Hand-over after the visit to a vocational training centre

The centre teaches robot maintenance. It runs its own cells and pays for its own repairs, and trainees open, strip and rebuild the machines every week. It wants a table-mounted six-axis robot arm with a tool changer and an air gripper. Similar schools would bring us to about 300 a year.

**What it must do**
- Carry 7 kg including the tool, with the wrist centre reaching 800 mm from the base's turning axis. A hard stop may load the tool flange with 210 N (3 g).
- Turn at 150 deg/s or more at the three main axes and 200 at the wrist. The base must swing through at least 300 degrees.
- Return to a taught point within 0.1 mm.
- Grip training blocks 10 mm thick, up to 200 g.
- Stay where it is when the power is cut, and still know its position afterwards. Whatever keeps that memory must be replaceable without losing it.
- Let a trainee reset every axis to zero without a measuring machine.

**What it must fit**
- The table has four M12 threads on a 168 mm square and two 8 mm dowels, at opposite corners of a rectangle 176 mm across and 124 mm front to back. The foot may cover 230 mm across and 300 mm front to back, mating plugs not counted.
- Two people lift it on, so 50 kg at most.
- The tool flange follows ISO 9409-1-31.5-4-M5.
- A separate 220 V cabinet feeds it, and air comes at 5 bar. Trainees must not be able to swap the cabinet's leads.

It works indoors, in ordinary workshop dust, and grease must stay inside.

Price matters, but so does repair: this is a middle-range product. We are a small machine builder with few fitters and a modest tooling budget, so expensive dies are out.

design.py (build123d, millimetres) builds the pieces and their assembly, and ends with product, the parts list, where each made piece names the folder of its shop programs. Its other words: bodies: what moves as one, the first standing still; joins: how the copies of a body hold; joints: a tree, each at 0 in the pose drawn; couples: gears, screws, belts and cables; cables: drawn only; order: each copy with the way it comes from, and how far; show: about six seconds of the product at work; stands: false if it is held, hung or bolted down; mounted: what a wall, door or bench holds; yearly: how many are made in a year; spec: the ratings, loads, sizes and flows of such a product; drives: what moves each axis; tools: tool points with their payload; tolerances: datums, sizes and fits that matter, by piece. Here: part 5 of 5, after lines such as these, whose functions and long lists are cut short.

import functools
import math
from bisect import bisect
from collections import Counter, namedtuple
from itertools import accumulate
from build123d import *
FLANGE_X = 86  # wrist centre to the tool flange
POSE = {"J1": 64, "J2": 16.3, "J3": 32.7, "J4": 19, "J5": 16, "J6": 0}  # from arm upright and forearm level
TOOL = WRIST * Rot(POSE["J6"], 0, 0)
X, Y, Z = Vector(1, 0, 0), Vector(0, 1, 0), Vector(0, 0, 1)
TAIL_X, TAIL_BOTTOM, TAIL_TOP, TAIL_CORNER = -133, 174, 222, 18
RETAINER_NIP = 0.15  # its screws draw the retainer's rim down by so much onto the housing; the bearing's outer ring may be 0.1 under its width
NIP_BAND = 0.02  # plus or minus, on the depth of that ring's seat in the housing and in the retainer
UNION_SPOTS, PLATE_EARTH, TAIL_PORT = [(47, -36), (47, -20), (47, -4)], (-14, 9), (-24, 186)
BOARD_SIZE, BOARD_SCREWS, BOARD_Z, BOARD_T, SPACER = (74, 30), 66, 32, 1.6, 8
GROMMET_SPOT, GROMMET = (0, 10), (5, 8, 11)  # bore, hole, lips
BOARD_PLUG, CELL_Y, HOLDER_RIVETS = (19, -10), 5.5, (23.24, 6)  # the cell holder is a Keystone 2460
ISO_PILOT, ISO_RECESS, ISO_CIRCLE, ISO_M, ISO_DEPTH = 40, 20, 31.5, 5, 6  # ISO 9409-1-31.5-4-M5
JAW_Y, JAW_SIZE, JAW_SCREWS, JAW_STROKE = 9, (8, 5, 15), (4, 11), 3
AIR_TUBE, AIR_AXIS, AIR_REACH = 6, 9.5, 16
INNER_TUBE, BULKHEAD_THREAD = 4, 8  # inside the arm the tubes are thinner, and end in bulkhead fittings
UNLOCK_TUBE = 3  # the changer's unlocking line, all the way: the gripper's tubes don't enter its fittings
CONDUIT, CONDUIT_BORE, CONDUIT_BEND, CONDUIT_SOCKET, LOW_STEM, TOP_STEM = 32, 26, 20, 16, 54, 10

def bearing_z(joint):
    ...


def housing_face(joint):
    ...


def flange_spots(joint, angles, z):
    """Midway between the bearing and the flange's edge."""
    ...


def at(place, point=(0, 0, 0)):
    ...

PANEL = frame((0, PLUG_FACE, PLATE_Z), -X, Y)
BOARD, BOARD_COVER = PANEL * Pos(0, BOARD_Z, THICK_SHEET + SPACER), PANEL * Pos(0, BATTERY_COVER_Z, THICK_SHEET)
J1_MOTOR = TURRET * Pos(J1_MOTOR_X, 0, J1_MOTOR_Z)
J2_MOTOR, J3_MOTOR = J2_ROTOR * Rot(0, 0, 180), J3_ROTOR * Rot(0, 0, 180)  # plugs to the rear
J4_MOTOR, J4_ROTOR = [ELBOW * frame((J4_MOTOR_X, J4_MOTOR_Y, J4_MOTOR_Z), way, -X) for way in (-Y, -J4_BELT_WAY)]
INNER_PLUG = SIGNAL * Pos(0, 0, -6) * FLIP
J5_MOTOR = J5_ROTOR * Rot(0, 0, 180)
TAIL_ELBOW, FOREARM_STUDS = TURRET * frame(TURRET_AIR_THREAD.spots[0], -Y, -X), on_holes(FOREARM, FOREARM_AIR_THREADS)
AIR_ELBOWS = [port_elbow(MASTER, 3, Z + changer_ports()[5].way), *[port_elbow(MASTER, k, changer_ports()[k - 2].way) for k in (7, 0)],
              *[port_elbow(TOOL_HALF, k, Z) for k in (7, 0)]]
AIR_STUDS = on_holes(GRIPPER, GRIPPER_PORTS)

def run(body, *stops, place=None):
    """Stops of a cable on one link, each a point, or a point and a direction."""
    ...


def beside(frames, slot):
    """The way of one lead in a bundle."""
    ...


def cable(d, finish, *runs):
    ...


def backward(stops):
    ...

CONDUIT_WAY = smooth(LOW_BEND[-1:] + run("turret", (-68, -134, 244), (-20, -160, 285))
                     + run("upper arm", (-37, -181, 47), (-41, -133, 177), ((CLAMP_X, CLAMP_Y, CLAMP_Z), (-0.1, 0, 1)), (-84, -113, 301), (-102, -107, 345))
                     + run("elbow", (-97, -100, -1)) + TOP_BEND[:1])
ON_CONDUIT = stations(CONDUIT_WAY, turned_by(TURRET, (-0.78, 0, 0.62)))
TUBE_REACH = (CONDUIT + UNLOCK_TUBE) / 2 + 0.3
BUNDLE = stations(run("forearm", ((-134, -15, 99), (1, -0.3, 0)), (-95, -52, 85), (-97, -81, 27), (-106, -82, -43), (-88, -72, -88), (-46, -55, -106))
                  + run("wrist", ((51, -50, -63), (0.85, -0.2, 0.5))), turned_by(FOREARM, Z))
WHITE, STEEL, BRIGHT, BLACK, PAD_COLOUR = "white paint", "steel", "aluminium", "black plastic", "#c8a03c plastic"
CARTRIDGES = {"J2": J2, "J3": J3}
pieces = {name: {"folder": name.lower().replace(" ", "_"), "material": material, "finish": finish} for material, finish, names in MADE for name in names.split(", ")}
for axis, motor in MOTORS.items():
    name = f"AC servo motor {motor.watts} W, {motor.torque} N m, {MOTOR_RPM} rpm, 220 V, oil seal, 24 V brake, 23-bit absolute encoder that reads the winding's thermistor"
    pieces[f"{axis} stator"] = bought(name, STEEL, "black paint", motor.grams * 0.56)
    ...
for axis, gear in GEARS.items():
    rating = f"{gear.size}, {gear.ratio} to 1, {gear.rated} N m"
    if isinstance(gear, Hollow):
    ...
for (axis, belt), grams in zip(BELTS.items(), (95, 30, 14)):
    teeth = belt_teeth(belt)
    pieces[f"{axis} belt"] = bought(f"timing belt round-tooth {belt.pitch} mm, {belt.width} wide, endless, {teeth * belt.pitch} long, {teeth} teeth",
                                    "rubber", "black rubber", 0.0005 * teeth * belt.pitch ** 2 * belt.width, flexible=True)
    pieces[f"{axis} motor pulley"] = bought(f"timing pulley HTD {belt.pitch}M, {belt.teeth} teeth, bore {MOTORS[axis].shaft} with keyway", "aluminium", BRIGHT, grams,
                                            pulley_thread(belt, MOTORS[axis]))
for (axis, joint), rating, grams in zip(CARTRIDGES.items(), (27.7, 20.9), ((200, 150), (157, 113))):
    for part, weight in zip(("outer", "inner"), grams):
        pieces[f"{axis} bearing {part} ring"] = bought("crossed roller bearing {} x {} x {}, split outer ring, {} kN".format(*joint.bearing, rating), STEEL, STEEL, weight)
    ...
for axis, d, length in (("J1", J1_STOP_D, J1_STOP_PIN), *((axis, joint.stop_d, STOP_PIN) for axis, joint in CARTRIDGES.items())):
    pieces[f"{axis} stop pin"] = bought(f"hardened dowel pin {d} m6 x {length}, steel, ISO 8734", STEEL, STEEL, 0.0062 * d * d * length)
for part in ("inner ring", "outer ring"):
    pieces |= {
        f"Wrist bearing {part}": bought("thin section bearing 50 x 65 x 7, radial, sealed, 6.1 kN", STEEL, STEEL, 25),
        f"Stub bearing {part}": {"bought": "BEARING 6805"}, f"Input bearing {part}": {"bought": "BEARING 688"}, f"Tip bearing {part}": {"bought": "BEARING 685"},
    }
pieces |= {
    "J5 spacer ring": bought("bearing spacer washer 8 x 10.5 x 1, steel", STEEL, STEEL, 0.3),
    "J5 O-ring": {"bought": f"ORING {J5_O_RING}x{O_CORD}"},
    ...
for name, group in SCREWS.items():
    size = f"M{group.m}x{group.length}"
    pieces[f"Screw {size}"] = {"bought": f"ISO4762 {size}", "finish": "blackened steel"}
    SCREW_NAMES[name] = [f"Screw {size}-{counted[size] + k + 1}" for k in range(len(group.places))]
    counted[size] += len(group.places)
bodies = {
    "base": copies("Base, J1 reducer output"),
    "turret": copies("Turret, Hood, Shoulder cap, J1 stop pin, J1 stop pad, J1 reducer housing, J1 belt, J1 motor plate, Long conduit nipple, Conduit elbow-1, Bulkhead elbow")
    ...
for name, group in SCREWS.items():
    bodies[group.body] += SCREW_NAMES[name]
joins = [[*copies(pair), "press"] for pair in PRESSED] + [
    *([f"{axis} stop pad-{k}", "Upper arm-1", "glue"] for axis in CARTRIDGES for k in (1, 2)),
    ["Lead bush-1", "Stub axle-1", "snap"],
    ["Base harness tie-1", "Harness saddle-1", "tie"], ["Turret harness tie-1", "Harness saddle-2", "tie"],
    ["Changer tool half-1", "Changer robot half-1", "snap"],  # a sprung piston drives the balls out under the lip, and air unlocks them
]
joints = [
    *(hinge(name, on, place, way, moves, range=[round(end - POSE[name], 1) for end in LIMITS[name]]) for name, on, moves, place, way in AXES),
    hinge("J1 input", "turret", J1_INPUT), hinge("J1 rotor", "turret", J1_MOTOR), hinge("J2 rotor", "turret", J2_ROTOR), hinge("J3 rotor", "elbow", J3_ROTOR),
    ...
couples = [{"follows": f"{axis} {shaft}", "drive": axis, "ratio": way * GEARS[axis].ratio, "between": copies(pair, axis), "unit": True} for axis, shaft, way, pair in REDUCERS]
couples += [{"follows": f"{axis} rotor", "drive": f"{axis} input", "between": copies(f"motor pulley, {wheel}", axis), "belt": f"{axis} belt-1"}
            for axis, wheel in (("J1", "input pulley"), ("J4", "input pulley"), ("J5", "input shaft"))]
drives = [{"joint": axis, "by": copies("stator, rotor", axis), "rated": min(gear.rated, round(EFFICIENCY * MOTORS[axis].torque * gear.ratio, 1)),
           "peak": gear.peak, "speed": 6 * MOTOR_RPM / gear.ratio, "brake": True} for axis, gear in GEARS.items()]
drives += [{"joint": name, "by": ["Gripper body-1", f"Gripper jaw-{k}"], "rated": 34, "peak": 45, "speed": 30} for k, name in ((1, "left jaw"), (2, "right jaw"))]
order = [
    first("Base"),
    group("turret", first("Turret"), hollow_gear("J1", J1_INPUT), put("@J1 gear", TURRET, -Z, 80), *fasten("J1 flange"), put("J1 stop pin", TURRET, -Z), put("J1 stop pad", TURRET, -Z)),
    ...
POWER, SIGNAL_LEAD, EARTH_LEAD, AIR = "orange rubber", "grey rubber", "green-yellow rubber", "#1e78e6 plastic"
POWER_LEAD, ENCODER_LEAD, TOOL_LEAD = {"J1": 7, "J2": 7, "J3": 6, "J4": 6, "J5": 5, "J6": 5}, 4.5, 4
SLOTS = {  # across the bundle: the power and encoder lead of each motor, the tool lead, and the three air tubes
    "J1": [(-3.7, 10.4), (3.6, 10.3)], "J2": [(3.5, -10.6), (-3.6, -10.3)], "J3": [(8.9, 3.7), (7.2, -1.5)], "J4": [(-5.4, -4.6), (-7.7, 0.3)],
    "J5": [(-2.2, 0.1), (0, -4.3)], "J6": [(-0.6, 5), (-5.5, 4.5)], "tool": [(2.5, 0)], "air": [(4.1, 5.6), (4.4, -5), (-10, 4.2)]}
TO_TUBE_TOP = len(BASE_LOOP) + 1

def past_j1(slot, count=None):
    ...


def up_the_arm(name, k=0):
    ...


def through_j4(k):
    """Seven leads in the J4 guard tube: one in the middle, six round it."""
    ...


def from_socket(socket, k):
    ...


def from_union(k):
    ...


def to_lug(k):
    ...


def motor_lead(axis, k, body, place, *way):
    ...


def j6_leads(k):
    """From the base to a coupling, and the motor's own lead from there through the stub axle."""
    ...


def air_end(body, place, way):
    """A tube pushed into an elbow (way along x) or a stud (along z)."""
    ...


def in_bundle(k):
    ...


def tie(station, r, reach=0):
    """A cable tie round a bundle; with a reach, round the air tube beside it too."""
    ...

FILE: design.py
cables = [
    *(motor_lead("J1", k, "turret", J1_MOTOR, past_j1(slot, TO_TUBE_TOP)) for k, slot in enumerate(SLOTS["J1"])),
    motor_lead("J2", 0, "turret", J2_MOTOR, past_j1(SLOTS["J2"][0], TO_TUBE_TOP), run("turret", ((10, 8, 268), (0.05, 0.45, 0.9)))),
    motor_lead("J2", 1, "turret", J2_MOTOR, past_j1(SLOTS["J2"][1], TO_TUBE_TOP), run("turret", ((10, 16, 255), (0, 0.55, 0.85)))),
    motor_lead("J3", 0, "elbow", J3_MOTOR, up_the_arm("J3", 0), run("elbow", ((-20, -24, 74), (-0.55, 0.45, -0.7)), ((-32, 2, 27), (-0.1, 0.5, -0.85)))),
    motor_lead("J3", 1, "elbow", J3_MOTOR, up_the_arm("J3", 1), run("elbow", ((-25, -25, 77), (-0.55, 0.35, -0.75)), ((-32, -7, 27), (-0.3, 0.1, -0.95)), ((-36, 1, 2), (0, 0.6, -0.8)))),
    *(motor_lead("J4", k, "elbow", J4_MOTOR, up_the_arm("J4", k)) for k in (0, 1)),
    *(motor_lead("J5", k, "forearm", J5_MOTOR, up_the_arm("J5", k), through_j4(1 + 5 * k), run("forearm", ((-156, 35, z), X))) for k, z in enumerate((4.4, -4.4))),
    *j6_leads(0), *j6_leads(1),
    cable(TOOL_LEAD, SIGNAL_LEAD, from_socket(1, 7), up_the_arm("tool"), through_j4(0), run("forearm", ((0, 0, 24), -Z), place=INNER_PLUG)),
    cable(2.5, EARTH_LEAD, from_socket(0, 0), to_lug(2)),
    cable(3.5, EARTH_LEAD, from_socket(0, 7), run("base", ((10, 88, 60), (-0.9, -0.3, 0.3))), to_lug(0)),
    cable(2.5, EARTH_LEAD, backward(to_lug(1)), run("base", ((6, 86, 68), Y)), to_lug(3)),
    cable(4, "red rubber", from_socket(1, 0), run("base", ((14, -4, -20), (-0.6, 0.8, 0)), ((*GROMMET_SPOT, -2), Z), ((*GROMMET_SPOT, 19), Z), ((9.5, 16, 30.5), (0.85, 0.53, 0)), place=PANEL),
          run("base", ((*BOARD_PLUG, BOARD_T + 6), -Z), place=BOARD)),
    cable(CONDUIT, BLACK, CONDUIT_WAY),
    *(cable(INNER_TUBE, AIR, from_union(k), up_the_arm("air", k), through_j4(4 + k), run("forearm", ((0, 0, -BULKHEAD_THREAD), Z), place=FOREARM_STUDS[k])) for k in (0, 1)),
    cable(UNLOCK_TUBE, AIR, from_union(2), past_j1(SLOTS["air"][2], -3), run("turret", ((-111, -4, 194), (0, -1, -0.7)), ((TAIL_X + BULKHEAD_THREAD, *TAIL_PORT), -X))),
    cable(AIR_TUBE, AIR, air_end("forearm", FOREARM_STUDS[0], Z), in_bundle(0), run("tool", ((85, -55, -40), (0.84, 0.38, 0.38))), air_end("tool", AIR_ELBOWS[1], -X)),
    cable(AIR_TUBE, AIR, air_end("forearm", FOREARM_STUDS[1], Z), in_bundle(1), air_end("tool", AIR_ELBOWS[2], -X)),
    *(cable(AIR_TUBE, AIR, air_end("tool", AIR_ELBOWS[3 + k], X), air_end("tool", AIR_STUDS[k], -Z)) for k in (0, 1)),
    cable(UNLOCK_TUBE, AIR, air_end("turret", TAIL_ELBOW, X), run("turret", (-136, -96, 204)), beside(ON_CONDUIT[:1], (TUBE_REACH + 4, 0)), beside(ON_CONDUIT[1:-1], (TUBE_REACH, 0)),
          run("elbow", (-90, -98, 64), (-22, -100, 107), (41, -94, 97)), run("forearm", (-267, -76, 36), (-213, -73, 44), (-182, -34, 80)), in_bundle(2),
          run("tool", (113, -52, -42), (142, -62, -4), (140, -58, 42)), air_end("tool", AIR_ELBOWS[0], -X)),
    *(tie(BUNDLE[k], 7.3, 0.58 * AIR_TUBE) for k in (1, 3, 5, 6)),
    *(tie(ON_CONDUIT[k], CONDUIT / 2 + 1, TUBE_REACH) for k in (1, 3, 4, 6)),
]


def ring_seat(joint, rim, floor):
    """A seat of the roller bearing's outer ring is turned in one set-up with the rim from which its depth counts."""
    return {"datums": [list(spot) for spot in flange_spots(joint, [0], rim)], "features": [{"at": [joint.bearing.od / 2 - 2, 0, floor], "place": NIP_BAND}]}


tolerances = {}
for axis, joint in CARTRIDGES.items():
    tolerances[f"{axis} gear housing"] = ring_seat(joint, housing_face(joint), bearing_z(joint) + joint.bearing.width)
    tolerances[f"{axis} retainer"] = ring_seat(joint, housing_face(joint) - RETAINER_NIP, bearing_z(joint))

product = {
    "name": "Six-axis table robot with tool changer and air gripper",
    "yearly": 300,
    "pieces": pieces,
    "bodies": bodies,
    "joins": joins,
    "joints": joints,
    "couples": couples,
    "drives": drives,
    "tools": [{"on": "Tool flange-1", "at": at(TOOL, (FLANGE_X, 0, 0)), "payload_kg": 7}],  # changer and gripper count toward it
    "cables": cables,
    "order": order,
    "tolerances": tolerances,
    "show": [
        {"move": {"J2": 10, "J3": 8, "J4": -19, "J5": 7}, "seconds": 1},
        {"move": {"left jaw": -JAW_STROKE, "right jaw": -JAW_STROKE}, "seconds": 0.4},
        {"move": {"J2": -20, "J3": -15, "J5": 30}, "seconds": 1},
        {"move": {"J1": -130, "J4": 25, "J6": 90}, "seconds": 1.5},
        {"move": {"J2": 14, "J3": -4, "J4": -19, "J5": 15}, "seconds": 1},
        {"move": {"left jaw": 0, "right jaw": 0}, "seconds": 0.4},
        {"move": {name: 0 for name in POSE}, "seconds": 1.7},
    ],
    "stands": False,
    "mounted": ["Base-1"],  # by four M12 bolts, which belong to the table
    "spec": {"grams": 41000,
             "loads": [{"on": "Tool flange-1", "newtons": 210, "way": [0, 0, -1]}],  # the payload at 3 g
             "volts": 220, "mates": [["Tool flange-1", f"PCD {ISO_CIRCLE}"]]},
}
